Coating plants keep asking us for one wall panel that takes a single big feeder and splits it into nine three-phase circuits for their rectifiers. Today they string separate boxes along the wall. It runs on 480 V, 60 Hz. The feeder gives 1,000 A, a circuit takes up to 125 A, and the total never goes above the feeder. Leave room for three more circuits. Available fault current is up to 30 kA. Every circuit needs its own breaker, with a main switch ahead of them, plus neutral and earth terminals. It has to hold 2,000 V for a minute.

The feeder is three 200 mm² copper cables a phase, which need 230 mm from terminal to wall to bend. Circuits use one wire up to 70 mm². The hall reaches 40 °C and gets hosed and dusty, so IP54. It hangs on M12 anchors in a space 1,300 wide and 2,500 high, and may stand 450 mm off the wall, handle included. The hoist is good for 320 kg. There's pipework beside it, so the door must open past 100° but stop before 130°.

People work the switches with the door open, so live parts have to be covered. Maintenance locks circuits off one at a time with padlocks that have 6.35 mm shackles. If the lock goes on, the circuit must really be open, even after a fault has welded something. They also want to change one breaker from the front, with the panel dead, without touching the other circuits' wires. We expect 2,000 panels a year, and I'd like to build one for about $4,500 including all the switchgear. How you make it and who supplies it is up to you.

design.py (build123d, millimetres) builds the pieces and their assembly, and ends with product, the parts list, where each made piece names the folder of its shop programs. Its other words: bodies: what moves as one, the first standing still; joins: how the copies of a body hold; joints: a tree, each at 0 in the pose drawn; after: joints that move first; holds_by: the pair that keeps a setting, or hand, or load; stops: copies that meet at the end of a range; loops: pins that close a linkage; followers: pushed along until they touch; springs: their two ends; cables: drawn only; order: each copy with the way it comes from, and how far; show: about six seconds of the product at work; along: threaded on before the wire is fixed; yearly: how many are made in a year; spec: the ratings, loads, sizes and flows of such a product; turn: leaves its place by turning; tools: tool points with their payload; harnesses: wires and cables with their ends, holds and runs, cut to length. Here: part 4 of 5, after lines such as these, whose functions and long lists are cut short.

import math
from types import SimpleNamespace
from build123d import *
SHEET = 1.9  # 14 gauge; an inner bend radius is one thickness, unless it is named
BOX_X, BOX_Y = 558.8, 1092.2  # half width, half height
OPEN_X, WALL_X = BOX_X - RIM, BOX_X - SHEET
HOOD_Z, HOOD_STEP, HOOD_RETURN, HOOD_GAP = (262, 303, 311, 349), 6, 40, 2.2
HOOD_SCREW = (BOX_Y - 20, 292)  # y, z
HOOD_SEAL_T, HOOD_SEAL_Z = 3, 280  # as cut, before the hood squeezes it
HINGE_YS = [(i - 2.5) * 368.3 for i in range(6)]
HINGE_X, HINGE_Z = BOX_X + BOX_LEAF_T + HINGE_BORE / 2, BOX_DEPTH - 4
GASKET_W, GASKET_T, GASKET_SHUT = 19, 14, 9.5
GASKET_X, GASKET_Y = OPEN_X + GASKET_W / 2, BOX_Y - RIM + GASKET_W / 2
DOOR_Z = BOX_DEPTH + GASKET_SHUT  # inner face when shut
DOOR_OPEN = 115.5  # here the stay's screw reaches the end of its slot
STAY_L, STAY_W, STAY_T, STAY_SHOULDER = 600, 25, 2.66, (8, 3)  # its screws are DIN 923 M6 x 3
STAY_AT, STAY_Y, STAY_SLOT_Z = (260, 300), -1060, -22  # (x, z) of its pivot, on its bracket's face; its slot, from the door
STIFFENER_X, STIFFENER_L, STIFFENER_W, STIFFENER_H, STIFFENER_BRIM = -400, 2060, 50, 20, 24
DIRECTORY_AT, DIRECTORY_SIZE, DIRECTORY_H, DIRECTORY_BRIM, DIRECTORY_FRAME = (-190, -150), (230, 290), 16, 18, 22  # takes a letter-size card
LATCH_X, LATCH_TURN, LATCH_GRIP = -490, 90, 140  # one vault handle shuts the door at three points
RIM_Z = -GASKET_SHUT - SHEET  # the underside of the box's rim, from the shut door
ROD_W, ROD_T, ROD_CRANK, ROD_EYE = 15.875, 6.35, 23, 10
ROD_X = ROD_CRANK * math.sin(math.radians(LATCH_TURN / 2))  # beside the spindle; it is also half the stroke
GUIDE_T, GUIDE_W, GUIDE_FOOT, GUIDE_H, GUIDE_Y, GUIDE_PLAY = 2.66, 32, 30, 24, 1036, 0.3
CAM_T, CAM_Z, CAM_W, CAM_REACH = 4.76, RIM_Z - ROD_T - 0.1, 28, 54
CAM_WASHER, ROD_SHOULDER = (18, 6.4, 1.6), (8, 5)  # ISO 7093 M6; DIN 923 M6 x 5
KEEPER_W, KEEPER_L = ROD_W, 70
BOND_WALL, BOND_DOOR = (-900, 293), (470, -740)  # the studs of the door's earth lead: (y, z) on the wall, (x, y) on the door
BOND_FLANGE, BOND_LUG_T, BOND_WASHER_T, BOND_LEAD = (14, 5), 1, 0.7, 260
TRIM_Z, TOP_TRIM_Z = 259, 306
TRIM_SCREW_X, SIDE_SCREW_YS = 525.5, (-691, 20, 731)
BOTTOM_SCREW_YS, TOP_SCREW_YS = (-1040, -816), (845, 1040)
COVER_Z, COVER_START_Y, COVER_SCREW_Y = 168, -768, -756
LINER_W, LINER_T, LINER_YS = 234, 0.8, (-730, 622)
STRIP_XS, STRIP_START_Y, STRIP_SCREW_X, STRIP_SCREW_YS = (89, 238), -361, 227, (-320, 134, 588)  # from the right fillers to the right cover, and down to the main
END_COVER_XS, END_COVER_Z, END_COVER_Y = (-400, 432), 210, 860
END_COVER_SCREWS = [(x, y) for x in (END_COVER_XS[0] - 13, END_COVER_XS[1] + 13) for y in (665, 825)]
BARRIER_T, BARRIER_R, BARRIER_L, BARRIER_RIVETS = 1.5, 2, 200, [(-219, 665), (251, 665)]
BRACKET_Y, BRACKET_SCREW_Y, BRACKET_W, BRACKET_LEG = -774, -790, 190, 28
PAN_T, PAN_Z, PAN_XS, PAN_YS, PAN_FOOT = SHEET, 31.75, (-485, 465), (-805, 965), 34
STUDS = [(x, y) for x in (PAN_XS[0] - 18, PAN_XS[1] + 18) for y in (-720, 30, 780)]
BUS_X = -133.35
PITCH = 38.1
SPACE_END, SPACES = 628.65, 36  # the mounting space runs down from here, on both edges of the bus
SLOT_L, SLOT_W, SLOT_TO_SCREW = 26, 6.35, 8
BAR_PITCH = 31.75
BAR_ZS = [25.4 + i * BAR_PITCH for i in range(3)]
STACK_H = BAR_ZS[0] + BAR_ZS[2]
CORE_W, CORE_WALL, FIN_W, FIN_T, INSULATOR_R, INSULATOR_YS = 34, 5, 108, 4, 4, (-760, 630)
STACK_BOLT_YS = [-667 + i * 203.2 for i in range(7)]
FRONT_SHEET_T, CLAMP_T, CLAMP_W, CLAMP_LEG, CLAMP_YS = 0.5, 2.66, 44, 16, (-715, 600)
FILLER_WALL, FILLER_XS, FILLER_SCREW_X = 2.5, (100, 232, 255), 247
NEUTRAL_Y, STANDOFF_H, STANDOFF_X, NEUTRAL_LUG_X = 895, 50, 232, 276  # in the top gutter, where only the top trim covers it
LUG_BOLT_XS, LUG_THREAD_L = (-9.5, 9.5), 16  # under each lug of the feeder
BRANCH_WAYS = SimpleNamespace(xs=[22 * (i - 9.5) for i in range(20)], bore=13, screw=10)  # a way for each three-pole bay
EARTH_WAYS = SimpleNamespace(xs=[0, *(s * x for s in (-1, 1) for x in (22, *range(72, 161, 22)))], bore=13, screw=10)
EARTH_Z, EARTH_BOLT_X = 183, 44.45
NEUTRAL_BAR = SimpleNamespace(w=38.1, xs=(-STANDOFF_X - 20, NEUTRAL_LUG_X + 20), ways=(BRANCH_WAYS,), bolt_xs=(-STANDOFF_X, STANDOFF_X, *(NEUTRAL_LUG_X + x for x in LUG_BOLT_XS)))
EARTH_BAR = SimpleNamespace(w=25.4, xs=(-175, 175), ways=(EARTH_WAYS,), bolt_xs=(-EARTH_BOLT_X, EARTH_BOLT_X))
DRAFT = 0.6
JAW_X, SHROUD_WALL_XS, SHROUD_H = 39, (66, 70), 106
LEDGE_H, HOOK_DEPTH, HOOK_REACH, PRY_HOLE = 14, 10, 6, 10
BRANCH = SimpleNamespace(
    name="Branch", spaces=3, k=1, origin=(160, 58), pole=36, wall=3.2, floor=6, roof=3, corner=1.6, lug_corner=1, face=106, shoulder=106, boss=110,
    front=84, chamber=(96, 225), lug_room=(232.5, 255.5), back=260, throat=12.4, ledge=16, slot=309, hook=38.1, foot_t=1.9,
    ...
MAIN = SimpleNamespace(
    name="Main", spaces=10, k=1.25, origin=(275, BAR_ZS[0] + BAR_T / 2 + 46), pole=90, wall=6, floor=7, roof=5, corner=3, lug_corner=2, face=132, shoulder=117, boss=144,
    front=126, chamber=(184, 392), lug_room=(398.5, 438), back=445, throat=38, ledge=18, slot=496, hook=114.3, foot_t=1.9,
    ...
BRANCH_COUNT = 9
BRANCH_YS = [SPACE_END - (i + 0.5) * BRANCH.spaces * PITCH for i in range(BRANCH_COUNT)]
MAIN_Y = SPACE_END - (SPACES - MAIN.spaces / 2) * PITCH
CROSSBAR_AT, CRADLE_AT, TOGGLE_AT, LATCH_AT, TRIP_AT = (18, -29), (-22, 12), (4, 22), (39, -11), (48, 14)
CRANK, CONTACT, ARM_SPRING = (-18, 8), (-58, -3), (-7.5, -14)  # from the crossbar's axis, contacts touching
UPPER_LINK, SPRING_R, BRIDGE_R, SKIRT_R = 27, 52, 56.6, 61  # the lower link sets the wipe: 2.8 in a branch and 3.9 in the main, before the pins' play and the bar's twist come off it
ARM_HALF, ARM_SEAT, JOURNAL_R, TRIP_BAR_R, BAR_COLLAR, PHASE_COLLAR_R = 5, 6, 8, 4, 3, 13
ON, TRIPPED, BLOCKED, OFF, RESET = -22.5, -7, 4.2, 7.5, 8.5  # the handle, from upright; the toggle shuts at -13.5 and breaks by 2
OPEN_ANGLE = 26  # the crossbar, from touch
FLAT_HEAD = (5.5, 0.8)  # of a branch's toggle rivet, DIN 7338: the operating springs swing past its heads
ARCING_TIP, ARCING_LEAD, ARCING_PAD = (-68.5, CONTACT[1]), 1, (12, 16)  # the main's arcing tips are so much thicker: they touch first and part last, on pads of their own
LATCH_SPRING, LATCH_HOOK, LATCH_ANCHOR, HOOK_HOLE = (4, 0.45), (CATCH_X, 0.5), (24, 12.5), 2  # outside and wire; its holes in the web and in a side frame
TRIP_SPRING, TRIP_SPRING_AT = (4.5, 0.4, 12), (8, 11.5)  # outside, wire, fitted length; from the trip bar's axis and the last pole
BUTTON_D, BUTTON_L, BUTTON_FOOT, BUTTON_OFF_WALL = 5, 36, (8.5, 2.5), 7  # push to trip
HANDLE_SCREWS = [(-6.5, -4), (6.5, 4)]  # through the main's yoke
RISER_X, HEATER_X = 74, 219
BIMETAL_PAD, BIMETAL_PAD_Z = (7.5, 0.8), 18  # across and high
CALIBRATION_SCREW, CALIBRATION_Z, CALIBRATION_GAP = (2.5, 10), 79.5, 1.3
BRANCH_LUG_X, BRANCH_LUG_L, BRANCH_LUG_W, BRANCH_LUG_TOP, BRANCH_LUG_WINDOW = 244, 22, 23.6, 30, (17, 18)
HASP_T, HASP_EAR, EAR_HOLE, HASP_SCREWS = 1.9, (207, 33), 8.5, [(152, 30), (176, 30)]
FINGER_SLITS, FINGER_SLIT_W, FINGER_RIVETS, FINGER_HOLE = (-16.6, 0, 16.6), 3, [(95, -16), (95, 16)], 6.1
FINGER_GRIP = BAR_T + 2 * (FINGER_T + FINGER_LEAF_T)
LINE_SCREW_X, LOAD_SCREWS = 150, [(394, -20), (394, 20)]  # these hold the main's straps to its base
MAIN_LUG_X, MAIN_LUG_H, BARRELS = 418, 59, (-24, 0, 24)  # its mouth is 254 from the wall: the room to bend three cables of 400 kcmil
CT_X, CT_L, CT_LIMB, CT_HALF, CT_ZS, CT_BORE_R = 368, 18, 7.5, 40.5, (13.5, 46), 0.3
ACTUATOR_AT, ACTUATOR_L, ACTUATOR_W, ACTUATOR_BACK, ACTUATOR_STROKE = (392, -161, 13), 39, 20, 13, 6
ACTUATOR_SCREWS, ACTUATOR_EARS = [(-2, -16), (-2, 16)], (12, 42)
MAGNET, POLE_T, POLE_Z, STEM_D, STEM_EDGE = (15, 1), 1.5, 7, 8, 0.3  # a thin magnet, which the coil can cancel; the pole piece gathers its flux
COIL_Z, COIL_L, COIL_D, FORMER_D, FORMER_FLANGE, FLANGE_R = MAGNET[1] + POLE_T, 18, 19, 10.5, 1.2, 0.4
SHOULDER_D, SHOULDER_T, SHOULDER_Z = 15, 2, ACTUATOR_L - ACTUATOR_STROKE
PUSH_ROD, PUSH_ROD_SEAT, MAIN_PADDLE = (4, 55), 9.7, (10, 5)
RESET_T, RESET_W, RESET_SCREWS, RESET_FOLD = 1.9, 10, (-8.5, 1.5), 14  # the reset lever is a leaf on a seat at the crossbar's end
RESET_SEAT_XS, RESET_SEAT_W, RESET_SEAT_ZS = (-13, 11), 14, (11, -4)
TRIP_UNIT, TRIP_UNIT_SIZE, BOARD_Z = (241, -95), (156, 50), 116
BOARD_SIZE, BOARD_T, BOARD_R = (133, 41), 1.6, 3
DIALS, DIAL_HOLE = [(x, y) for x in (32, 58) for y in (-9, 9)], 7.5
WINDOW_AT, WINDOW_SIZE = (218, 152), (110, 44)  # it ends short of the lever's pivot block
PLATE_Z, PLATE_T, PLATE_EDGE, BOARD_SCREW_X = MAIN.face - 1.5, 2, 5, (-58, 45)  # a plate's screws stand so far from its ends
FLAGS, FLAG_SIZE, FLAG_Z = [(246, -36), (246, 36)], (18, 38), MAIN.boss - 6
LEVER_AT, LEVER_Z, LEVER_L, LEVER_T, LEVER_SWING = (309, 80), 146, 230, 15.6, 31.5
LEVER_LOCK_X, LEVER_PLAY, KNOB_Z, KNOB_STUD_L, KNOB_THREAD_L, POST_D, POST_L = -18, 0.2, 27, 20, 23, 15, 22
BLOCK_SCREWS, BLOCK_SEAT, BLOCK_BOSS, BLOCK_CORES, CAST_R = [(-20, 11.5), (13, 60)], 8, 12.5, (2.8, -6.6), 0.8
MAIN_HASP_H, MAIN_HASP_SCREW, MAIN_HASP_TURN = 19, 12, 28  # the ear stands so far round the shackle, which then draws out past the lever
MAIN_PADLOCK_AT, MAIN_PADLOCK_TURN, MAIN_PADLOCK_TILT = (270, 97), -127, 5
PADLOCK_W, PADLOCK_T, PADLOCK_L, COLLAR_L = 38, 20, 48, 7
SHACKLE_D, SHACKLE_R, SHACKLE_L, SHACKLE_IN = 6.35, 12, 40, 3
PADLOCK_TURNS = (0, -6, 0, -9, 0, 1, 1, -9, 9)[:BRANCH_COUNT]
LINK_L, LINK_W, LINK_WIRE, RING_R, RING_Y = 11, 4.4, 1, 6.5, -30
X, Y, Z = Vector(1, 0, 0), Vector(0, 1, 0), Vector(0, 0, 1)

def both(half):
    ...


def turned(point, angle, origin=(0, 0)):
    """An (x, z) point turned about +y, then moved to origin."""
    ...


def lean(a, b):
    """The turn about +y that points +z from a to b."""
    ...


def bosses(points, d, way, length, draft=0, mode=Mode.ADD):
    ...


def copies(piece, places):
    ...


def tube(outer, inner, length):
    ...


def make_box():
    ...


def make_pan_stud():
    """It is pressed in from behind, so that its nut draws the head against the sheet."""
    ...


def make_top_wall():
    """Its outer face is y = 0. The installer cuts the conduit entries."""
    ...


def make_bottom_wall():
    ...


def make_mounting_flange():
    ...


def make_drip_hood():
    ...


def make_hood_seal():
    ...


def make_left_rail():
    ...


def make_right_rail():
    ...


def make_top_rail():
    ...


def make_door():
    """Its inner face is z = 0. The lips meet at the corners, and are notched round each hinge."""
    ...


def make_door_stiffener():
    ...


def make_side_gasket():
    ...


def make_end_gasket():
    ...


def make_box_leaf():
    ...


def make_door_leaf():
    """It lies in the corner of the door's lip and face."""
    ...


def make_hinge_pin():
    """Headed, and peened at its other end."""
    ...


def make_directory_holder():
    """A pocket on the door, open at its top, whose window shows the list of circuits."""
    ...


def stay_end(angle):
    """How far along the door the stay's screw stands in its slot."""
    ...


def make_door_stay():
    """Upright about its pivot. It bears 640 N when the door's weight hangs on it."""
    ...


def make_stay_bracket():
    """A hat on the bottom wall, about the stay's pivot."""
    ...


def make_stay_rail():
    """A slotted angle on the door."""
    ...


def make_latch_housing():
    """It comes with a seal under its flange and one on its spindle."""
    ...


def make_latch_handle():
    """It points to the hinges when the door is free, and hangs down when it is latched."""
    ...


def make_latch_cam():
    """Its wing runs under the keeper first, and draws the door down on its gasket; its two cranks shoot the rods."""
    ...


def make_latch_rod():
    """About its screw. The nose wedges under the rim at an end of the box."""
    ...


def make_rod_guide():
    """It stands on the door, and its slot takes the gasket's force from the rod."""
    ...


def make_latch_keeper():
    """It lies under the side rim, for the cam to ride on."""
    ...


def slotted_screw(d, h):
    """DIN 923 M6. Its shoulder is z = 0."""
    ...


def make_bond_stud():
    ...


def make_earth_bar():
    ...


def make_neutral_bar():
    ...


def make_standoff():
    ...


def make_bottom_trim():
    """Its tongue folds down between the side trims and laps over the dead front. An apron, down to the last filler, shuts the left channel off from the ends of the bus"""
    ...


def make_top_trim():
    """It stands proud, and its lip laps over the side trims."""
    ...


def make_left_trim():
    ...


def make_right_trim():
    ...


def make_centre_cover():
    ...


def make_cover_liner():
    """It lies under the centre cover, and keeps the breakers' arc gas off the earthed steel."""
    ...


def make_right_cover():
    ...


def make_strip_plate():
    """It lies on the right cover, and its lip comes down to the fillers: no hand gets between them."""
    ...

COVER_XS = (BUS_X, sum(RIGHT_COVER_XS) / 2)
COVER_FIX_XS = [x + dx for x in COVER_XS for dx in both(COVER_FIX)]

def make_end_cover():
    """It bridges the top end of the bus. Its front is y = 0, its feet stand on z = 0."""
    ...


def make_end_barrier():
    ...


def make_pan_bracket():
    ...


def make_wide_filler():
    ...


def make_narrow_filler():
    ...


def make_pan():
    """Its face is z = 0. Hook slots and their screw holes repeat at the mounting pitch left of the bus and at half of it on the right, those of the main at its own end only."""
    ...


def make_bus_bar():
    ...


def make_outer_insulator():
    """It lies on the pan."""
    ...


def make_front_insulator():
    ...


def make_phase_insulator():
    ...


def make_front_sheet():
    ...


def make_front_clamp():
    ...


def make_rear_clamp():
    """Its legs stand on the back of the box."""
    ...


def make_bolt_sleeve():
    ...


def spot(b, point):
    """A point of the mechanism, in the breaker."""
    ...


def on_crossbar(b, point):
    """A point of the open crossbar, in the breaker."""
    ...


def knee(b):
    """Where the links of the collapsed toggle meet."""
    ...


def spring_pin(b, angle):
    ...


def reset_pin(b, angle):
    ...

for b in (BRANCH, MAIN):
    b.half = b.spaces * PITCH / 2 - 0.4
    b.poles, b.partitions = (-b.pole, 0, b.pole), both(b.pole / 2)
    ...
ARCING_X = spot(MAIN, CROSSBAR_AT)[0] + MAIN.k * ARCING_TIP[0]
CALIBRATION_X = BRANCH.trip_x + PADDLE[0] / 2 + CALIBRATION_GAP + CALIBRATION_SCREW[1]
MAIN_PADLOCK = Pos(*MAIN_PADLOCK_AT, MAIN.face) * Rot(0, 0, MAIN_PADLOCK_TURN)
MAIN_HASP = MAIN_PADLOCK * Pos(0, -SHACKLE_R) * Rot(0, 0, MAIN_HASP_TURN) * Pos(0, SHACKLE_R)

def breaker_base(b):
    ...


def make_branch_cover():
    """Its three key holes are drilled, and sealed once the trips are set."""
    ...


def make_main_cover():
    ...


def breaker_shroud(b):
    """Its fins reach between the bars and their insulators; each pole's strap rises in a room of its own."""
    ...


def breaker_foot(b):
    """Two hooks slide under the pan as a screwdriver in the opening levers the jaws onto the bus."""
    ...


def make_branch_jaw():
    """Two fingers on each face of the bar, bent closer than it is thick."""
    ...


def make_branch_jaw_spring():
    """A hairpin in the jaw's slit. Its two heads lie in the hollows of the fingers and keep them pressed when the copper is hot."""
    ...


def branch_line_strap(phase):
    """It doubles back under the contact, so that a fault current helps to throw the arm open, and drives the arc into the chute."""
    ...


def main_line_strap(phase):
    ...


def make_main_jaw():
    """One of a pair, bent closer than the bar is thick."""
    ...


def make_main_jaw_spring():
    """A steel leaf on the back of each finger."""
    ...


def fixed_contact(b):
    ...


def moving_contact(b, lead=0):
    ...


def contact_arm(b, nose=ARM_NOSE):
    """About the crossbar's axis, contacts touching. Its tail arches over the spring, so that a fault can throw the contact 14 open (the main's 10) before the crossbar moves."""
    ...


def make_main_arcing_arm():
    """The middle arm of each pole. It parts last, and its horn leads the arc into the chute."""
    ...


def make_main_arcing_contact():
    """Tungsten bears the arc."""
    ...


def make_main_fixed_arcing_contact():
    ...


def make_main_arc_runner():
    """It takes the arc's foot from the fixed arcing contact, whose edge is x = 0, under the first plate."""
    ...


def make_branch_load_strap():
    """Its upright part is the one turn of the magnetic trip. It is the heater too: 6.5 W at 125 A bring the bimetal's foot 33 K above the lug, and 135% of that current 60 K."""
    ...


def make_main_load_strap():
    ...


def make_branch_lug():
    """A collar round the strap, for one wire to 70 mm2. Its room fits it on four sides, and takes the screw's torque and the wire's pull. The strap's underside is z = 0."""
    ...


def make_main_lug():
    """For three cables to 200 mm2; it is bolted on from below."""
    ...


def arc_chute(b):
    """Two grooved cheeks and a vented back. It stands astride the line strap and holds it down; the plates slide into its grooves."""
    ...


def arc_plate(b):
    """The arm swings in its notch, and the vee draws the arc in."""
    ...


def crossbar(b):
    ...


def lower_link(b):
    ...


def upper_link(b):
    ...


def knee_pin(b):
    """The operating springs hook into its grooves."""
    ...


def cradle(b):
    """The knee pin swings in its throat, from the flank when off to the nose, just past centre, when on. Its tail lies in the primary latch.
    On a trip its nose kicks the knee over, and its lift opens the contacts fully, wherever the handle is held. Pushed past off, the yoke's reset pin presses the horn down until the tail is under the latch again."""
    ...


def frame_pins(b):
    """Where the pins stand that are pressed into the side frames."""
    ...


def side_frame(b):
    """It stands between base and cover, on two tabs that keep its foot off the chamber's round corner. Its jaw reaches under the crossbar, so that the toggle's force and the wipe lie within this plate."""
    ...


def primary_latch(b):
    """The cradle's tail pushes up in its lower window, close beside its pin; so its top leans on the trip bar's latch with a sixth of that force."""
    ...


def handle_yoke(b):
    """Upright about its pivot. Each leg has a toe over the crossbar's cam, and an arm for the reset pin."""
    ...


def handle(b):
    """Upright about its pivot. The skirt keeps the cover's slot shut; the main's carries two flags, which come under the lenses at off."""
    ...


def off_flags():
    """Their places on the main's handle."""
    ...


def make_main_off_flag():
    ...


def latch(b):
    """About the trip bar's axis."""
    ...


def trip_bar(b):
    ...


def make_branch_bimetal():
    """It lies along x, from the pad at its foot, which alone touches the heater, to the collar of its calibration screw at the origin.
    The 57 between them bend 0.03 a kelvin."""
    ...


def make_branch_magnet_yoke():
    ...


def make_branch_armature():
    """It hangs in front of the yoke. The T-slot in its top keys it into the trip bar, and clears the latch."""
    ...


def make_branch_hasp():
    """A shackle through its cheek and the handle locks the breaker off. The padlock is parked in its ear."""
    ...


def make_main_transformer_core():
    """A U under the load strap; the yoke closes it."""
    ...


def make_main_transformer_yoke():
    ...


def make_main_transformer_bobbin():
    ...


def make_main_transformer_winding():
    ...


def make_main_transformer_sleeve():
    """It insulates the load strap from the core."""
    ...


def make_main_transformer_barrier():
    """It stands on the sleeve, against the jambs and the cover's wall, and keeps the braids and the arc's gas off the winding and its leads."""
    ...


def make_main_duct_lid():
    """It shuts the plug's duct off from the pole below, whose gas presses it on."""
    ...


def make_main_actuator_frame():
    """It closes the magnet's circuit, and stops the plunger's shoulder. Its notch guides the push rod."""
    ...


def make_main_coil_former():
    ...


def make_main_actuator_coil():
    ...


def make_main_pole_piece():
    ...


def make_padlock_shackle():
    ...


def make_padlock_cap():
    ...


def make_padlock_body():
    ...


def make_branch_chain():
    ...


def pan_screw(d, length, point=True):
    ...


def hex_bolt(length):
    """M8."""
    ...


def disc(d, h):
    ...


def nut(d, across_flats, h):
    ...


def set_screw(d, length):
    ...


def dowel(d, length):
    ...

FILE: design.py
def rivet(d, grip):
    head, h = 0.875 * d, 0.6 * d
    with BuildPart() as part:
        with BuildSketch(Plane.XZ):
            with BuildLine():
                ThreePointArc((0, h), (0.6 * head, 0.73 * h), (head, 0))
                Polyline((head, 0), (d / 2, 0), (d / 2, -grip), (head, -grip))
                ThreePointArc((head, -grip), (0.6 * head, -grip - 0.73 * h), (0, -grip - h))
                Line((0, -grip - h), (0, h))
            make_face()
        revolve(axis=Axis.Z)
    return part.part


def flat_rivet(d, grip):
    head, h = FLAT_HEAD
    with BuildPart() as part:
        bosses([(0, 0, 0)], d, -Z, grip)
        bosses([(0, 0, 0), (0, 0, -grip - h)], head, Z, h)
    return part.part


def coil_spring(outer, wire, length):
    return tube(outer, outer - 2 * wire, length)


# ---------------------------------------------------------------- the pieces that both breakers have, each in its own size
def spring_ends(b):
    """The operating springs are hooked on the knee pin and on the pin in the handle's yoke."""
    low, high = knee(b), spring_pin(b, OFF)
    return turned((0, b.pin / 2), lean(low, high), low), turned((0, -b.pin / 2), lean(low, high), high)


def latch_spring_ends(b):
    """The primary latch's spring is hooked in its web and in a side frame."""
    (x0, z0), (x1, z1), r = spot(b, LATCH_HOOK), spot(b, LATCH_ANCHOR), LATCH_SPRING[0] / 2
    return Vector(x0 - 0.85 * r, b.hook_y, z0), Vector(x1, b.frame_y - r, z1)


def make_trip_button():
    """Its foot stands on a tab of the trip bar, whose spring holds it up against the cover."""
    d, h = BUTTON_FOOT
    with BuildPart() as part:
        bosses([(0, 0, 0)], d, Z, h, DRAFT)
        bosses([(0, 0, h)], BUTTON_D, Z, BUTTON_L - h, DRAFT)
        fillet(part.edges().group_by(Axis.Z)[-1], 0.8)
    return part.part


def make_trip_spring():
    return coil_spring(*TRIP_SPRING)


def make_branch_base():
    return breaker_base(BRANCH)


def make_main_base():
    return breaker_base(MAIN)


def make_branch_shroud():
    return breaker_shroud(BRANCH)


def make_main_shroud():
    return breaker_shroud(MAIN)


def make_branch_foot():
    return breaker_foot(BRANCH)


def make_main_foot():
    return breaker_foot(MAIN)


def make_branch_line_strap_a():
    return branch_line_strap(0)


def make_main_line_strap_a():
    return main_line_strap(0)


def make_branch_line_strap_b():
    return branch_line_strap(1)


def make_main_line_strap_b():
    return main_line_strap(1)


def make_branch_line_strap_c():
    return branch_line_strap(2)


def make_main_line_strap_c():
    return main_line_strap(2)


def make_branch_fixed_contact():
    return fixed_contact(BRANCH)


def make_main_fixed_contact():
    return fixed_contact(MAIN)


def make_branch_moving_contact():
    return moving_contact(BRANCH)


def make_main_moving_contact():
    return moving_contact(MAIN)


def make_branch_contact_arm():
    return contact_arm(BRANCH)


def make_main_contact_arm():
    return contact_arm(MAIN)


def make_branch_contact_spring():
    return coil_spring(*BRANCH.contact_spring, BRANCH.k * (ARM_SEAT - ARM_SPRING[1]))


def make_main_contact_spring():
    return coil_spring(*MAIN.contact_spring, MAIN.k * (ARM_SEAT - ARM_SPRING[1]))


def make_branch_arc_chute():
    return arc_chute(BRANCH)


def make_main_arc_chute():
    return arc_chute(MAIN)


def make_branch_arc_plate():
    return arc_plate(BRANCH)


def make_main_arc_plate():
    return arc_plate(MAIN)


def make_branch_crossbar():
    return crossbar(BRANCH)


def make_main_crossbar():
    return crossbar(MAIN)


def make_branch_lower_link():
    return lower_link(BRANCH)


def make_main_lower_link():
    return lower_link(MAIN)


def make_branch_upper_link():
    return upper_link(BRANCH)


def make_main_upper_link():
    return upper_link(MAIN)


def make_branch_knee_pin():
    return knee_pin(BRANCH)


def make_main_knee_pin():
    return knee_pin(MAIN)


def make_branch_cradle():
    return cradle(BRANCH)


def make_main_cradle():
    return cradle(MAIN)


def make_branch_side_frame():
    return side_frame(BRANCH)


def make_main_side_frame():
    return side_frame(MAIN)


def make_branch_handle_yoke():
    return handle_yoke(BRANCH)


def make_main_handle_yoke():
    return handle_yoke(MAIN)


def make_branch_handle():
    return handle(BRANCH)


def make_main_handle():
    return handle(MAIN)


def make_branch_operating_spring():
    return coil_spring(*BRANCH.spring, math.dist(*spring_ends(BRANCH)))


def make_main_operating_spring():
    return coil_spring(*MAIN.spring, math.dist(*spring_ends(MAIN)))


def make_branch_primary_latch():
    return primary_latch(BRANCH)


def make_main_primary_latch():
    return primary_latch(MAIN)


def make_branch_latch_spring():
    return coil_spring(*LATCH_SPRING, math.dist(*map(tuple, latch_spring_ends(BRANCH))))


def make_main_latch_spring():
    return coil_spring(*LATCH_SPRING, math.dist(*map(tuple, latch_spring_ends(MAIN))))


def make_branch_latch():
    return latch(BRANCH)


def make_main_latch():
    return latch(MAIN)


def make_branch_trip_bar():
    return trip_bar(BRANCH)


def make_main_trip_bar():
    return trip_bar(MAIN)


# ---------------------------------------------------------------- where the pieces stand
TO_Y, TO_X, FLIP = Rot(-90, 0, 0), Rot(0, 90, 0), Rot(0, 180, 0)  # where a piece's z goes
HINGE = Pos(HINGE_X, 0, HINGE_Z) * Rot(0, DOOR_OPEN, 0)
DOOR = HINGE * Pos(-HINGE_X, 0, DOOR_Z - HINGE_Z)
VAULT = DOOR * Pos(LATCH_X, 0, 0)
RODS = [VAULT * Rot(0, 0, turn) * Pos(-ROD_X, -ROD_X, RIM_Z) for turn in (0, 180)]
GUIDES = [rod * Pos(0, ROD_X + GUIDE_Y, -RIM_Z) for rod in RODS]
SLIDER = (DOOR * Pos(stay_end(DOOR_OPEN), STAY_Y + STAY_SHOULDER[1] + STAY_T / 2, STAY_SLOT_Z)).position
STAY = Pos(STAY_AT[0], STAY_Y + STAY_SHOULDER[1] / 2, STAY_AT[1]) * Rot(0, lean(STAY_AT, (SLIDER.X, SLIDER.Z)), 0)
STAY_SCREWS = [Pos(STAY_AT[0], STAY_Y, STAY_AT[1]) * TO_Y, STAY * Pos(0, STAY_T / 2, STAY_L) * TO_Y]
STACK = Pos(BUS_X, 0, PAN_Z)
EARTH = Pos(0, SHEET - BOX_Y + EARTH_BAR.w / 2, EARTH_Z) * TO_Y
NEUTRAL = STACK * Pos(0, NEUTRAL_Y, STANDOFF_H + NEUTRAL_BAR.w / 2)
NEUTRAL_LUG = NEUTRAL * Pos(NEUTRAL_LUG_X, 0, NEUTRAL_BAR.w / 2)  # it faces the right wall, 400 away
BOND_STUDS = [Pos(WALL_X, *BOND_WALL) * Rot(0, -90, 0), DOOR * Pos(*BOND_DOOR) * FLIP]


def bay(side, y):
    """The place of a breaker or filler on the left (-1) or right edge of the bus."""
    return STACK * Pos(0, y, 0) * Rot(0, 0, 90 - 90 * side)


BRANCH.side, MAIN.side = -1, 1
BRANCH.bays, MAIN.bays = [bay(BRANCH.side, y) for y in BRANCH_YS], [bay(MAIN.side, MAIN_Y)]
WIDE_FILLERS = [bay(side, SPACE_END - (first + 1.5) * PITCH) for side, spaces in ((-1, range(3 * BRANCH_COUNT, SPACES, 3)), (1, range(0, 24, 3))) for first in spaces]
NARROW_FILLERS = [bay(1, SPACE_END - (space + 0.5) * PITCH) for space in (24, 25)]


def at(point, y=0, angle=0):
    """The place of an (x, z) point, turned about y."""
    return Pos(point[0], y, point[1]) * Rot(0, angle, 0)


def on_arms(b, blades, point=(0, 0), drop=0):
    """A place on these arms of each pole."""
    return [at(on_crossbar(b, point), y + dy, OPEN_ANGLE) * Pos(0, 0, -drop) for y in b.poles for dy in blades]


def breaker_places(b):
    bar, crank, toggle, lever = spot(b, CROSSBAR_AT), on_crossbar(b, CRANK), spot(b, TOGGLE_AT), at(b.pivot, 0, OFF)
    poles, blades = [Pos(0, y, 0) for y in b.poles], [dy for dy in b.blades if dy not in b.arcing]
    hook, anchor = latch_spring_ends(b)
    pin = lambda name, point, y=0: at(point, y - b.pins[name][1] / 2) * TO_Y
    return {
        **dict.fromkeys(("base", "cover", "shroud", "foot"), [Pos()]),
        "cover screw": [Pos(x, y, b.screw_z) for x, y in b.screws],
        "shroud screw": [Pos(SHROUD_WALL_XS[0], y, b.shroud_screw_z) * Rot(0, -90, 0) for y in b.partitions],
        "foot screw": [Pos(b.back + b.ledge / 2, y, LEDGE_H + b.foot_t) for y in b.foot_screws],
        "retaining screw": [Pos(b.slot - SLOT_TO_SCREW, y, b.foot_t) for y in b.retainers],
        **{f"line strap {phase}": [pole] for phase, pole in zip("ABC", poles)},
        "arc chute": poles,
        "fixed contact": [pole * Pos(b.contact_x, 0, b.contact_z) for pole in poles],
        "arc plate": [pole * Pos(0, 0, z) for pole in poles for z in b.plate_zs],
        "crossbar": [at(bar, 0, OPEN_ANGLE)],
        "contact arm": on_arms(b, blades),
        "moving contact": on_arms(b, blades, CONTACT, b.tip),
        "contact spring": on_arms(b, b.blades, ARM_SPRING),
        "arm pin": [pin("arm pin", crank, y) for y in b.poles],
        "lower link": [at(crank, y, lean(crank, knee(b))) for y in both(b.lower_y)],
        "upper link": [at(knee(b), y, lean(knee(b), toggle)) for y in both(b.upper_y)],
        "knee pin": [at(knee(b), -b.knee_l / 2) * TO_Y],
        "toggle rivet": [at(toggle, b.rivet[1] / 2) * TO_Y],
        **dict.fromkeys(("cradle", "primary latch"), [at(b.origin)]),
        "side frame": [at(b.origin, y) for y in both(b.frame_y + b.sheet / 2)],
        **{name: [pin(name, point) for point in frame_pins(b)[name]] for name in ("cradle pin", "latch pin", "frame pin")},
        "yoke pin": [pin("yoke pin", b.pivot, y) for y in both(b.lever_half - b.sheet + b.pins["yoke pin"][1] / 2)],
        "spring pin": [pin("spring pin", spring_pin(b, OFF))],
        "reset pin": [pin("reset pin", reset_pin(b, OFF))],
        **dict.fromkeys(("handle yoke", "handle"), [lever]),
        "operating spring": [at(spring_ends(b)[0], y, lean(*spring_ends(b))) for y in b.spring_ys],
        "latch spring": [Plane(hook, z_dir=anchor - hook).location],
        **dict.fromkeys(("trip bar", "latch"), [at(spot(b, TRIP_AT))]),
        "trip button": [Pos(*b.button)],
        "trip spring": [Pos(*b.trip_spring)],
    }


def branch_places(padlock_turn):
    b = BRANCH
    padlock = Pos(*HASP_EAR, b.boss + PADLOCK_T / 2) * Rot(0, 0, 180 + padlock_turn)
    return {
        **breaker_places(b),
        **dict.fromkeys(("jaw", "jaw spring"), [Pos(0, y, z) for y, z in zip(b.poles, BAR_ZS)]),
        **dict.fromkeys(("load strap", "magnet yoke"), [Pos(0, y, 0) for y in b.poles]),
        "bimetal": [Plane((HEATER_X - BIMETAL_PAD[1], y, CALIBRATION_Z), Z, X).location for y in b.poles],
        "calibration screw": [Pos(CALIBRATION_X, y, CALIBRATION_Z) * TO_X for y in b.poles],
        "armature": [at(spot(b, TRIP_AT), y) for y in b.poles],
        "lug": [Pos(BRANCH_LUG_X, y, b.load_z) for y in b.poles],
        "lug screw": [Pos(BRANCH_LUG_X, y, b.load_z + BRANCH_LUG_TOP + 3) for y in b.poles],
        "hasp": [Pos(0, 0, b.boss)],
        "hasp screw": [Pos(x, y, b.boss + HASP_T) for x, y in HASP_SCREWS],
        **dict.fromkeys(PADLOCK, [padlock]),
        "chain": [padlock * Rot(0, 0, -padlock_turn)],
    }


def main_places():
    b = MAIN
    bolts = [Pos(MAIN_LUG_X + x, y, b.load_z) * FLIP for y in b.poles for x in LUG_BOLT_XS]
    actuator, lever, top = Pos(*ACTUATOR_AT), Pos(*LEVER_AT, LEVER_Z), b.load_z + b.strap[1]
    reset = at(spot(b, CROSSBAR_AT), ACTUATOR_AT[1], OPEN_ANGLE)
    padlock = MAIN_PADLOCK * Pos(0, 0, MAIN_HASP_H) * Rot(MAIN_PADLOCK_TILT, 0, 0)
    return {
        **breaker_places(b),
        **dict.fromkeys(("jaw", "jaw spring"), [Pos(0, y, z) * Rot(flip, 0, 0) for y, z in zip(b.poles, BAR_ZS) for flip in (0, 180)]),
        "jaw rivet": [Pos(x, y + dy, z + FINGER_GRIP / 2) for y, z in zip(b.poles, BAR_ZS) for x, dy in FINGER_RIVETS],
        "fixed arcing contact": [Pos(ARCING_X, y, b.contact_z) for y in b.poles],
        "arc runner": [Pos(ARCING_X - ARCING_PAD[0] / 2, y, b.contact_z) for y in b.poles],
        "arcing arm": on_arms(b, b.arcing),
        "arcing contact": on_arms(b, b.arcing, ARCING_TIP, b.tip + ARCING_LEAD),
        "load strap": [Pos(0, y, b.load_z) for y in b.poles],
        "line screw": [Pos(LINE_SCREW_X, y, top) for y in b.poles],
        "load screw": [Pos(x, y + dy, top) for y in b.poles for x, dy in LOAD_SCREWS],
        "lug": [Pos(MAIN_LUG_X, y, top) for y in b.poles],
        "lug screw": [Pos(MAIN_LUG_X, y + dy, top + MAIN_LUG_H) for y in b.poles for dy in BARRELS],
        "lug bolt": [bolt * Pos(0, 0, 2) for bolt in bolts],
        "lug washer": bolts,
        "duct lid": [Pos(0, 0, b.split)],
        "off flag": [at(b.pivot, 0, OFF) * flag for flag in off_flags()],
        "handle screw": [at(b.pivot, 0, OFF) * Pos(*screw, b.k * BRIDGE_R) * FLIP for screw in HANDLE_SCREWS],
        "transformer core": [Pos(CT_X, y, 0) for y in b.poles],
        **dict.fromkeys(("transformer yoke", "transformer bobbin", "transformer winding"), [Pos(CT_X, y, CT_ZS[1]) for y in b.poles]),
        **dict.fromkeys(("transformer sleeve", "transformer barrier"), [Pos(CT_X, y, BAR_ZS[0]) for y in b.poles]),
        "actuator screw": [actuator * Pos(x, y) for x, y in ACTUATOR_SCREWS],
        **dict.fromkeys(("actuator frame", "actuator magnet", "pole piece", "plunger"), [actuator]),
        **dict.fromkeys(("coil former", "actuator coil"), [actuator * Pos(0, 0, COIL_Z)]),
        "push rod": [actuator * Pos(0, 0, SHOULDER_Z - PUSH_ROD_SEAT)],
        "reset lever": [reset],
        "reset screw": [reset * Pos(x, 0, RESET_SEAT_ZS[0] + RESET_T) for x in RESET_SCREWS],
        "plunger spring": [actuator * Pos(0, 0, COIL_Z + COIL_L)],
        "trip board": [Pos(*TRIP_UNIT, BOARD_Z)],
        "board screw": [Pos(*TRIP_UNIT, BOARD_Z + BOARD_T) * Pos(x, 0) for x in BOARD_SCREW_X],
        "setting switch": [Pos(*TRIP_UNIT, BOARD_Z + BOARD_T) * Pos(*dial) for dial in DIALS],
        "trip unit face": [Pos(*TRIP_UNIT, PLATE_Z)],
        "card window": [Pos(*WINDOW_AT, PLATE_Z)],
        "plate screw": [Pos(x + dx, y, PLATE_Z + PLATE_T) for (x, y), size in ((TRIP_UNIT, TRIP_UNIT_SIZE), (WINDOW_AT, WINDOW_SIZE)) for dx in both(size[0] / 2 - PLATE_EDGE)],
        "flag lens": [Pos(x, y, FLAG_Z) for x, y in FLAGS],
        "pivot block": [Pos(*LEVER_AT, b.face)],
        "block screw": [Pos(*LEVER_AT, b.face + BLOCK_SEAT) * Pos(*screw) for screw in BLOCK_SCREWS],
        "lever": [lever],
        "lever screw": [lever * Pos(0, 0, -LEVER_PLAY)],
        "knob": [lever * Pos(0, -LEVER_L, KNOB_Z)],
        "hasp": [MAIN_HASP],
        "hasp screw": [MAIN_HASP * Pos(MAIN_HASP_SCREW, 0, HASP_T)],
        **dict.fromkeys(PADLOCK, [padlock]),
        "chain": [padlock * Pos(SHACKLE_R, RING_Y) * Rot(-MAIN_PADLOCK_TILT, 0, 0)],
    }


PADLOCK = ("padlock shackle", "padlock cap", "padlock body")
BRANCH.places, MAIN.places = [branch_places(turn) for turn in PADLOCK_TURNS], [main_places()]


def fitted(b, name, piece):
    """Every copy of a breaker's piece."""
    return [bay * place * piece for bay, places in zip(b.bays, b.places) for place in places[name]]


TRIM_SCREWS = [Pos(x, y, z) for ys, z in ((BOTTOM_SCREW_YS + SIDE_SCREW_YS, TRIM_Z), (TOP_SCREW_YS, TOP_TRIM_Z)) for y in ys for x in both(TRIM_SCREW_X)]
PAN_SCREWS = [Pos(x, y, PAN_Z + SHEET) for x, y in (*END_COVER_SCREWS, *[(x, BRACKET_SCREW_Y) for x in COVER_FIX_XS])]
STACK_TOP = STACK_H + FRONT_SHEET_T + CLAMP_T
ENDS = [Rot(0, 0, turn) * Pos(0, BOX_Y, 0) for turn in (0, 180)]


if __name__ == "__main__":
    assembly = Compound(children=[
        Pos() * make_box(),  # Box-1
        ENDS[0] * make_top_wall(),  # Top wall-1
        ENDS[1] * make_bottom_wall(),  # Bottom wall-1
        *copies(make_mounting_flange(), ENDS),  # Mounting flange
        Pos(0, 0, TRIM_Z - SHEET) * make_left_rail(),  # Left rail-1
        Pos(0, 0, TRIM_Z - SHEET) * make_right_rail(),  # Right rail-1
        *copies(make_top_rail(), [Pos(0, sum(TOP_SCREW_YS) / 2, TOP_TRIM_Z - SHEET) * Rot(0, 0, turn) for turn in (180, 0)]),  # Top rail
        *copies(make_pan_stud(), [Pos(x, y, 0) for x, y in STUDS]),  # Pan stud
        ENDS[0] * Pos(0, 0, HOOD_SEAL_Z) * TO_Y * make_hood_seal(),  # Hood seal-1
        ENDS[0] * Pos(0, HOOD_GAP, 0) * make_drip_hood(),  # Drip hood-1
        *copies(pan_screw(6.3, 13), [Pos(s * (BOX_X + SHEET), *HOOD_SCREW) * Rot(0, 90 * s, 0) for s in (-1, 1)]),  # Hood screw
        *copies(make_box_leaf(), [Pos(HINGE_X, y, HINGE_Z) for y in HINGE_YS]),  # Box leaf
        *copies(make_door_leaf(), [HINGE * Pos(0, y, 0) * FLIP for y in HINGE_YS]),  # Door leaf
        *copies(make_hinge_pin(), [Pos(HINGE_X, y, HINGE_Z) * TO_Y for y in HINGE_YS]),  # Hinge pin
        DOOR * make_door(),  # Door-1
        DOOR * Pos(STIFFENER_X, 0, 0) * make_door_stiffener(),  # Door stiffener-1
        *copies(make_side_gasket(), [DOOR * Pos(x, 0, -GASKET_T) for x in both(GASKET_X)]),  # Side gasket
        *copies(make_end_gasket(), [DOOR * Pos(0, y, -GASKET_T) for y in both(GASKET_Y)]),  # End gasket
        DOOR * Pos(*DIRECTORY_AT) * make_directory_holder(),  # Directory holder-1
        Pos(STAY_AT[0], STAY_Y, STAY_AT[1]) * make_stay_bracket(),  # Stay bracket-1
        DOOR * Pos(0, STAY_Y + STAY_SHOULDER[1], 0) * make_stay_rail(),  # Stay rail-1
        STAY * make_door_stay(),  # Door stay-1
        *copies(slotted_screw(*STAY_SHOULDER), STAY_SCREWS),  # Stay screw
        *copies(nut(6, 10, 5.2), [screw * Pos(0, 0, -STAY_T) * FLIP for screw in STAY_SCREWS]),  # Stay nut
        VAULT * make_latch_housing(),  # Latch housing-1
        VAULT * FLIP * nut(22, 27, 5),  # Latch nut-1
        VAULT * make_latch_handle(),  # Latch handle-1
        VAULT * Pos(0, 0, CAM_Z - CAM_T) * make_latch_cam(),  # Latch cam-1
        VAULT * Pos(0, 0, CAM_Z - CAM_T) * FLIP * tube(*CAM_WASHER),  # Cam washer-1
        VAULT * Pos(0, 0, CAM_Z - CAM_T - CAM_WASHER[2]) * FLIP * pan_screw(6, 12, False),  # Cam screw-1
        *copies(make_latch_rod(), RODS),  # Latch rod
        *copies(slotted_screw(*ROD_SHOULDER), [rod * Pos(0, 0, -ROD_T) * FLIP for rod in RODS]),  # Rod screw
        *copies(make_rod_guide(), GUIDES),  # Rod guide
        Pos(-OPEN_X - KEEPER_W / 2, 0, DOOR_Z + RIM_Z - ROD_T) * make_latch_keeper(),  # Latch keeper-1
        *copies(make_bond_stud(), BOND_STUDS),  # Bond stud
        *copies(tube(11, 6.4, BOND_WASHER_T), [stud * Pos(0, 0, BOND_FLANGE[1] + BOND_LUG_T) for stud in BOND_STUDS]),  # Earth lock washer
        *copies(nut(6, 10, 5.2), [stud * Pos(0, 0, BOND_FLANGE[1] + BOND_LUG_T + BOND_WASHER_T) for stud in BOND_STUDS]),  # Bond nut
        EARTH * make_earth_bar(),  # Earth bar-1
        *copies(set_screw(10, 20), [EARTH * Pos(x, 0, EARTH_BAR.w / 2 + 2) for x in EARTH_WAYS.xs]),  # Earth screw
        *copies(hex_bolt(40), [EARTH * Pos(x, 0, EARTH_BAR.w / 2) for x in both(EARTH_BOLT_X)]),  # Earth bolt
        *copies(tube(18, 8.4, 2), [Pos(x, -BOX_Y, EARTH_Z) * Rot(90, 0, 0) for x in both(EARTH_BOLT_X)]),  # Earth washer
        *copies(nut(8, 13, 6.8), [Pos(x, -BOX_Y - 2, EARTH_Z) * Rot(90, 0, 0) for x in both(EARTH_BOLT_X)]),  # Earth nut
        Pos(0, 0, PAN_Z) * make_pan(),  # Pan-1
        *copies(tube(18, 8.4, 2), [Pos(x, y, SHEET + PAN_T) for x, y in STUDS]),  # Stud washer
        *copies(nut(8, 13, 6.8), [Pos(x, y, SHEET + PAN_T + 2) for x, y in STUDS]),  # Stud nut
        *copies(make_bus_bar(), [STACK * Pos(0, 0, z) for z in BAR_ZS]),  # Bus bar
        STACK * Pos(0, 0, FIN_T / 2) * make_outer_insulator(),  # Outer insulator-1
        STACK * Pos(0, 0, STACK_H - FIN_T / 2) * make_front_insulator(),  # Front insulator-1
        *copies(make_phase_insulator(), [STACK * Pos(0, 0, z + BAR_PITCH / 2) for z in BAR_ZS[:2]]),  # Phase insulator
        STACK * Pos(0, 0, STACK_H) * make_front_sheet(),  # Front sheet-1
        STACK * Pos(0, 0, -PAN_T) * FLIP * make_rear_clamp(),  # Rear clamp-1
        STACK * Pos(0, 0, STACK_H + FRONT_SHEET_T) * make_front_clamp(),  # Front clamp-1
        *copies(make_bolt_sleeve(), [STACK * Pos(0, y, 0) for y in STACK_BOLT_YS]),  # Bolt sleeve
        *copies(hex_bolt(140), [STACK * Pos(0, y, -PAN_T - CLAMP_T - 2) * FLIP for y in STACK_BOLT_YS]),  # Stack bolt
        *copies(tube(18, 8.4, 2), [STACK * Pos(0, y, z) for z in (-PAN_T - CLAMP_T - 2, STACK_TOP) for y in STACK_BOLT_YS]),  # Stack washer
        *copies(nut(8, 13, 6.8), [STACK * Pos(0, y, STACK_TOP + 2) for y in STACK_BOLT_YS]),  # Stack nut
        NEUTRAL * make_neutral_bar(),  # Neutral bar-1
        NEUTRAL_LUG * make_main_lug(),  # Neutral lug-1
        *copies(set_screw(16, 20), [NEUTRAL_LUG * Pos(0, y, MAIN_LUG_H) for y in BARRELS]),  # Neutral screw
        *copies(tube(18, 8.4, 2), [NEUTRAL_LUG * Pos(x, 0, -NEUTRAL_BAR.w) * FLIP for x in LUG_BOLT_XS]),  # Neutral lug washer
        *copies(hex_bolt(50), [NEUTRAL_LUG * Pos(x, 0, -NEUTRAL_BAR.w - 2) * FLIP for x in LUG_BOLT_XS]),  # Neutral lug bolt
        *copies(set_screw(10, 20), [NEUTRAL * Pos(x, 0, NEUTRAL_BAR.w / 2 + 2) for x in BRANCH_WAYS.xs]),  # Small neutral screw
        *copies(make_standoff(), [STACK * Pos(x, NEUTRAL_Y, 0) for x in both(STANDOFF_X)]),  # Standoff
        *copies(hex_bolt(16), [STACK * Pos(x, NEUTRAL_Y, -PAN_T) * FLIP for x in both(STANDOFF_X)]),  # Standoff bolt

        *copies(hex_bolt(50), [NEUTRAL * Pos(x, 0, NEUTRAL_BAR.w / 2) for x in both(STANDOFF_X)]),  # Neutral bolt
        *copies(make_wide_filler(), WIDE_FILLERS),  # Wide filler
        *copies(make_narrow_filler(), NARROW_FILLERS),  # Narrow filler
        *copies(pan_screw(4.8, 13), [place * Pos(FILLER_SCREW_X, 0, FILLER_WALL) for place in WIDE_FILLERS + NARROW_FILLERS]),  # Filler screw
        Pos(0, SPACE_END, PAN_Z) * make_end_cover(),  # End cover-1
        Pos(0, SPACE_END, PAN_Z) * make_end_barrier(),  # End barrier-1
        *copies(rivet(5, SHEET + BARRIER_T), [Pos(x, y, END_COVER_Z) for x, y in BARRIER_RIVETS]),  # Barrier rivet
        *copies(make_pan_bracket(), [Pos(x, BRACKET_Y, PAN_Z) for x in COVER_XS]),  # Pan bracket
        *copies(pan_screw(4.8, 13), PAN_SCREWS),  # Pan screw
        Pos(COVER_XS[0], 0, COVER_Z) * make_centre_cover(),  # Centre cover-1
        Pos(BUS_X, 0, COVER_Z - SHEET - LINER_T) * make_cover_liner(),  # Cover liner-1
        Pos(COVER_XS[1], 0, COVER_Z) * make_right_cover(),  # Right cover-1
        *copies(pan_screw(5, 10, False), [Pos(x, COVER_SCREW_Y, COVER_Z) for x in COVER_FIX_XS]),  # Cover screw
        Pos(0, 0, COVER_Z) * make_strip_plate(),  # Strip plate-1
        *copies(pan_screw(5, 10, False), [Pos(STRIP_SCREW_X, y, COVER_Z + SHEET) for y in STRIP_SCREW_YS]),  # Strip screw
        Pos(0, 0, TRIM_Z) * make_bottom_trim(),  # Bottom trim-1
        Pos(0, 0, TRIM_Z) * make_left_trim(),  # Left trim-1
        Pos(0, 0, TRIM_Z) * make_right_trim(),  # Right trim-1
        Pos(0, 0, TOP_TRIM_Z) * make_top_trim(),  # Top trim-1
        *copies(pan_screw(6, 12, False), TRIM_SCREWS),  # Trim screw
        *fitted(BRANCH, "base", make_branch_base()),  # Branch base
        *fitted(BRANCH, "cover", make_branch_cover()),  # Branch cover
        *fitted(BRANCH, "cover screw", pan_screw(*BRANCH.screw)),  # Branch cover screw
        *fitted(BRANCH, "shroud", make_branch_shroud()),  # Branch shroud
        *fitted(BRANCH, "shroud screw", pan_screw(*BRANCH.shroud_screw)),  # Branch shroud screw
        *fitted(BRANCH, "foot", make_branch_foot()),  # Branch foot
        *fitted(BRANCH, "foot screw", pan_screw(4.2, 13)),  # Branch foot screw
        *fitted(BRANCH, "retaining screw", pan_screw(4.8, 13)),  # Branch retaining screw
        *fitted(BRANCH, "jaw", make_branch_jaw()),  # Branch jaw
        *fitted(BRANCH, "jaw spring", make_branch_jaw_spring()),  # Branch jaw spring
        *fitted(BRANCH, "line strap A", make_branch_line_strap_a()),  # Branch line strap A
        *fitted(BRANCH, "line strap B", make_branch_line_strap_b()),  # Branch line strap B
        *fitted(BRANCH, "line strap C", make_branch_line_strap_c()),  # Branch line strap C
        *fitted(BRANCH, "fixed contact", make_branch_fixed_contact()),  # Branch fixed contact
        *fitted(BRANCH, "moving contact", make_branch_moving_contact()),  # Branch moving contact
        *fitted(BRANCH, "contact arm", make_branch_contact_arm()),  # Branch contact arm
        *fitted(BRANCH, "contact spring", make_branch_contact_spring()),  # Branch contact spring
        *fitted(BRANCH, "load strap", make_branch_load_strap()),  # Branch load strap
        *fitted(BRANCH, "lug", make_branch_lug()),  # Branch lug
        *fitted(BRANCH, "lug screw", set_screw(*BRANCH.lug_screw)),  # Branch lug screw
        *fitted(BRANCH, "arc chute", make_branch_arc_chute()),  # Branch arc chute
        *fitted(BRANCH, "arc plate", make_branch_arc_plate()),  # Branch arc plate
        *fitted(BRANCH, "crossbar", make_branch_crossbar()),  # Branch crossbar
        *fitted(BRANCH, "arm pin", dowel(*BRANCH.pins["arm pin"])),  # Branch arm pin
        *fitted(BRANCH, "lower link", make_branch_lower_link()),  # Branch lower link
        *fitted(BRANCH, "upper link", make_branch_upper_link()),  # Branch upper link
        *fitted(BRANCH, "knee pin", make_branch_knee_pin()),  # Branch knee pin
        *fitted(BRANCH, "toggle rivet", flat_rivet(*BRANCH.rivet)),  # Branch toggle rivet
        *fitted(BRANCH, "cradle", make_branch_cradle()),  # Branch cradle
        *fitted(BRANCH, "side frame", make_branch_side_frame()),  # Branch side frame
        *fitted(BRANCH, "frame pin", dowel(*BRANCH.pins["frame pin"])),  # Branch frame pin
        *fitted(BRANCH, "cradle pin", dowel(*BRANCH.pins["cradle pin"])),  # Branch cradle pin
        *fitted(BRANCH, "latch pin", dowel(*BRANCH.pins["latch pin"])),  # Branch latch pin
        *fitted(BRANCH, "yoke pin", dowel(*BRANCH.pins["yoke pin"])),  # Branch yoke pin
        *fitted(BRANCH, "spring pin", dowel(*BRANCH.pins["spring pin"])),  # Branch spring pin
        *fitted(BRANCH, "reset pin", dowel(*BRANCH.pins["reset pin"])),  # Branch reset pin
        *fitted(BRANCH, "handle yoke", make_branch_handle_yoke()),  # Branch handle yoke
        *fitted(BRANCH, "handle", make_branch_handle()),  # Branch handle
        *fitted(BRANCH, "operating spring", make_branch_operating_spring()),  # Branch operating spring
        *fitted(BRANCH, "primary latch", make_branch_primary_latch()),  # Branch primary latch
        *fitted(BRANCH, "latch spring", make_branch_latch_spring()),  # Branch latch spring
        *fitted(BRANCH, "trip bar", make_branch_trip_bar()),  # Branch trip bar
        *fitted(BRANCH, "latch", make_branch_latch()),  # Branch latch
        *fitted(BRANCH, "trip spring", make_trip_spring()),  # Branch trip spring
        *fitted(BRANCH, "trip button", make_trip_button()),  # Branch trip button
        *fitted(BRANCH, "bimetal", make_branch_bimetal()),  # Branch bimetal
        *fitted(BRANCH, "calibration screw", set_screw(*CALIBRATION_SCREW)),  # Branch calibration screw
        *fitted(BRANCH, "magnet yoke", make_branch_magnet_yoke()),  # Branch magnet yoke
        *fitted(BRANCH, "armature", make_branch_armature()),  # Branch armature
        *fitted(BRANCH, "hasp", make_branch_hasp()),  # Branch hasp
        *fitted(BRANCH, "hasp screw", pan_screw(2.9, 9.5)),  # Branch hasp screw
        *fitted(BRANCH, "padlock shackle", make_padlock_shackle()),  # Branch padlock shackle
        *fitted(BRANCH, "padlock cap", make_padlock_cap()),  # Branch padlock cap
        *fitted(BRANCH, "padlock body", make_padlock_body()),  # Branch padlock body
        *fitted(BRANCH, "chain", make_branch_chain()),  # Branch chain
        *fitted(MAIN, "base", make_main_base()),  # Main base
        *fitted(MAIN, "cover", make_main_cover()),  # Main cover
        *fitted(MAIN, "cover screw", pan_screw(*MAIN.screw)),  # Main cover screw
        *fitted(MAIN, "shroud", make_main_shroud()),  # Main shroud
        *fitted(MAIN, "shroud screw", pan_screw(*MAIN.shroud_screw)),  # Main shroud screw
        *fitted(MAIN, "foot", make_main_foot()),  # Main foot
        *fitted(MAIN, "foot screw", pan_screw(4.2, 13)),  # Main foot screw
        *fitted(MAIN, "retaining screw", pan_screw(4.8, 13)),  # Main retaining screw
        *fitted(MAIN, "jaw", make_main_jaw()),  # Main jaw
        *fitted(MAIN, "jaw spring", make_main_jaw_spring()),  # Main jaw spring
        *fitted(MAIN, "line strap A", make_main_line_strap_a()),  # Main line strap A
        *fitted(MAIN, "line strap B", make_main_line_strap_b()),  # Main line strap B
        *fitted(MAIN, "line strap C", make_main_line_strap_c()),  # Main line strap C
        *fitted(MAIN, "fixed contact", make_main_fixed_contact()),  # Main fixed contact
        *fitted(MAIN, "moving contact", make_main_moving_contact()),  # Main moving contact
        *fitted(MAIN, "contact arm", make_main_contact_arm()),  # Main contact arm
        *fitted(MAIN, "arcing arm", make_main_arcing_arm()),  # Main arcing arm
        *fitted(MAIN, "arcing contact", make_main_arcing_contact()),  # Main arcing contact
        *fitted(MAIN, "arc runner", make_main_arc_runner()),  # Main arc runner
        *fitted(MAIN, "contact spring", make_main_contact_spring()),  # Main contact spring
        *fitted(MAIN, "load strap", make_main_load_strap()),  # Main load strap
        *fitted(MAIN, "lug", make_main_lug()),  # Main lug
        *fitted(MAIN, "lug screw", set_screw(*MAIN.lug_screw)),  # Main lug screw
        *fitted(MAIN, "arc chute", make_main_arc_chute()),  # Main arc chute
        *fitted(MAIN, "arc plate", make_main_arc_plate()),  # Main arc plate
        *fitted(MAIN, "crossbar", make_main_crossbar()),  # Main crossbar
        *fitted(MAIN, "arm pin", dowel(*MAIN.pins["arm pin"])),  # Main arm pin
        *fitted(MAIN, "lower link", make_main_lower_link()),  # Main lower link
        *fitted(MAIN, "upper link", make_main_upper_link()),  # Main upper link
        *fitted(MAIN, "knee pin", make_main_knee_pin()),  # Main knee pin
        *fitted(MAIN, "toggle rivet", rivet(*MAIN.rivet)),  # Main toggle rivet
        *fitted(MAIN, "cradle", make_main_cradle()),  # Main cradle
        *fitted(MAIN, "side frame", make_main_side_frame()),  # Main side frame
        *fitted(MAIN, "frame pin", dowel(*MAIN.pins["frame pin"])),  # Main frame pin
        *fitted(MAIN, "cradle pin", dowel(*MAIN.pins["cradle pin"])),  # Main cradle pin
        *fitted(MAIN, "latch pin", dowel(*MAIN.pins["latch pin"])),  # Main latch pin
        *fitted(MAIN, "yoke pin", dowel(*MAIN.pins["yoke pin"])),  # Main yoke pin
        *fitted(MAIN, "spring pin", dowel(*MAIN.pins["spring pin"])),  # Main spring pin
        *fitted(MAIN, "reset pin", dowel(*MAIN.pins["reset pin"])),  # Main reset pin
        *fitted(MAIN, "handle yoke", make_main_handle_yoke()),  # Main handle yoke
        *fitted(MAIN, "handle", make_main_handle()),  # Main handle
        *fitted(MAIN, "operating spring", make_main_operating_spring()),  # Main operating spring
        *fitted(MAIN, "primary latch", make_main_primary_latch()),  # Main primary latch
        *fitted(MAIN, "latch spring", make_main_latch_spring()),  # Main latch spring
        *fitted(MAIN, "trip bar", make_main_trip_bar()),  # Main trip bar
        *fitted(MAIN, "latch", make_main_latch()),  # Main latch
        *fitted(MAIN, "trip spring", make_trip_spring()),  # Main trip spring
        *fitted(MAIN, "trip button", make_trip_button()),  # Main trip button
        *fitted(MAIN, "jaw rivet", rivet(6, FINGER_GRIP)),  # Main jaw rivet
        *fitted(MAIN, "lug bolt", hex_bolt(20)),  # Main lug bolt
        *fitted(MAIN, "lug washer", tube(18, 8.4, 2)),  # Main lug washer
        *fitted(MAIN, "line screw", pan_screw(4.8, 19)),  # Main line screw
        *fitted(MAIN, "load screw", pan_screw(4.8, 19)),  # Main load screw
        *fitted(MAIN, "fixed arcing contact", make_main_fixed_arcing_contact()),  # Main fixed arcing contact
        *fitted(MAIN, "handle screw", pan_screw(3.5, 13)),  # Main handle screw
        *fitted(MAIN, "off flag", make_main_off_flag()),  # Main off flag
        *fitted(MAIN, "duct lid", make_main_duct_lid()),  # Main duct lid
        *fitted(MAIN, "transformer core", make_main_transformer_core()),  # Main transformer core
        *fitted(MAIN, "transformer yoke", make_main_transformer_yoke()),  # Main transformer yoke
        *fitted(MAIN, "transformer sleeve", make_main_transformer_sleeve()),  # Main transformer sleeve
        *fitted(MAIN, "transformer barrier", make_main_transformer_barrier()),  # Main transformer barrier
        *fitted(MAIN, "transformer bobbin", make_main_transformer_bobbin()),  # Main transformer bobbin
        *fitted(MAIN, "transformer winding", make_main_transformer_winding()),  # Main transformer winding
        *fitted(MAIN, "actuator frame", make_main_actuator_frame()),  # Main actuator frame
        *fitted(MAIN, "actuator screw", pan_screw(2.9, 9.5)),  # Main actuator screw
        *fitted(MAIN, "coil former", make_main_coil_former()),  # Main coil former
        *fitted(MAIN, "actuator coil", make_main_actuator_coil()),  # Main actuator coil
        *fitted(MAIN, "actuator magnet", disc(*MAGNET)),  # Main actuator magnet
        *fitted(MAIN, "pole piece", make_main_pole_piece()),  # Main pole piece
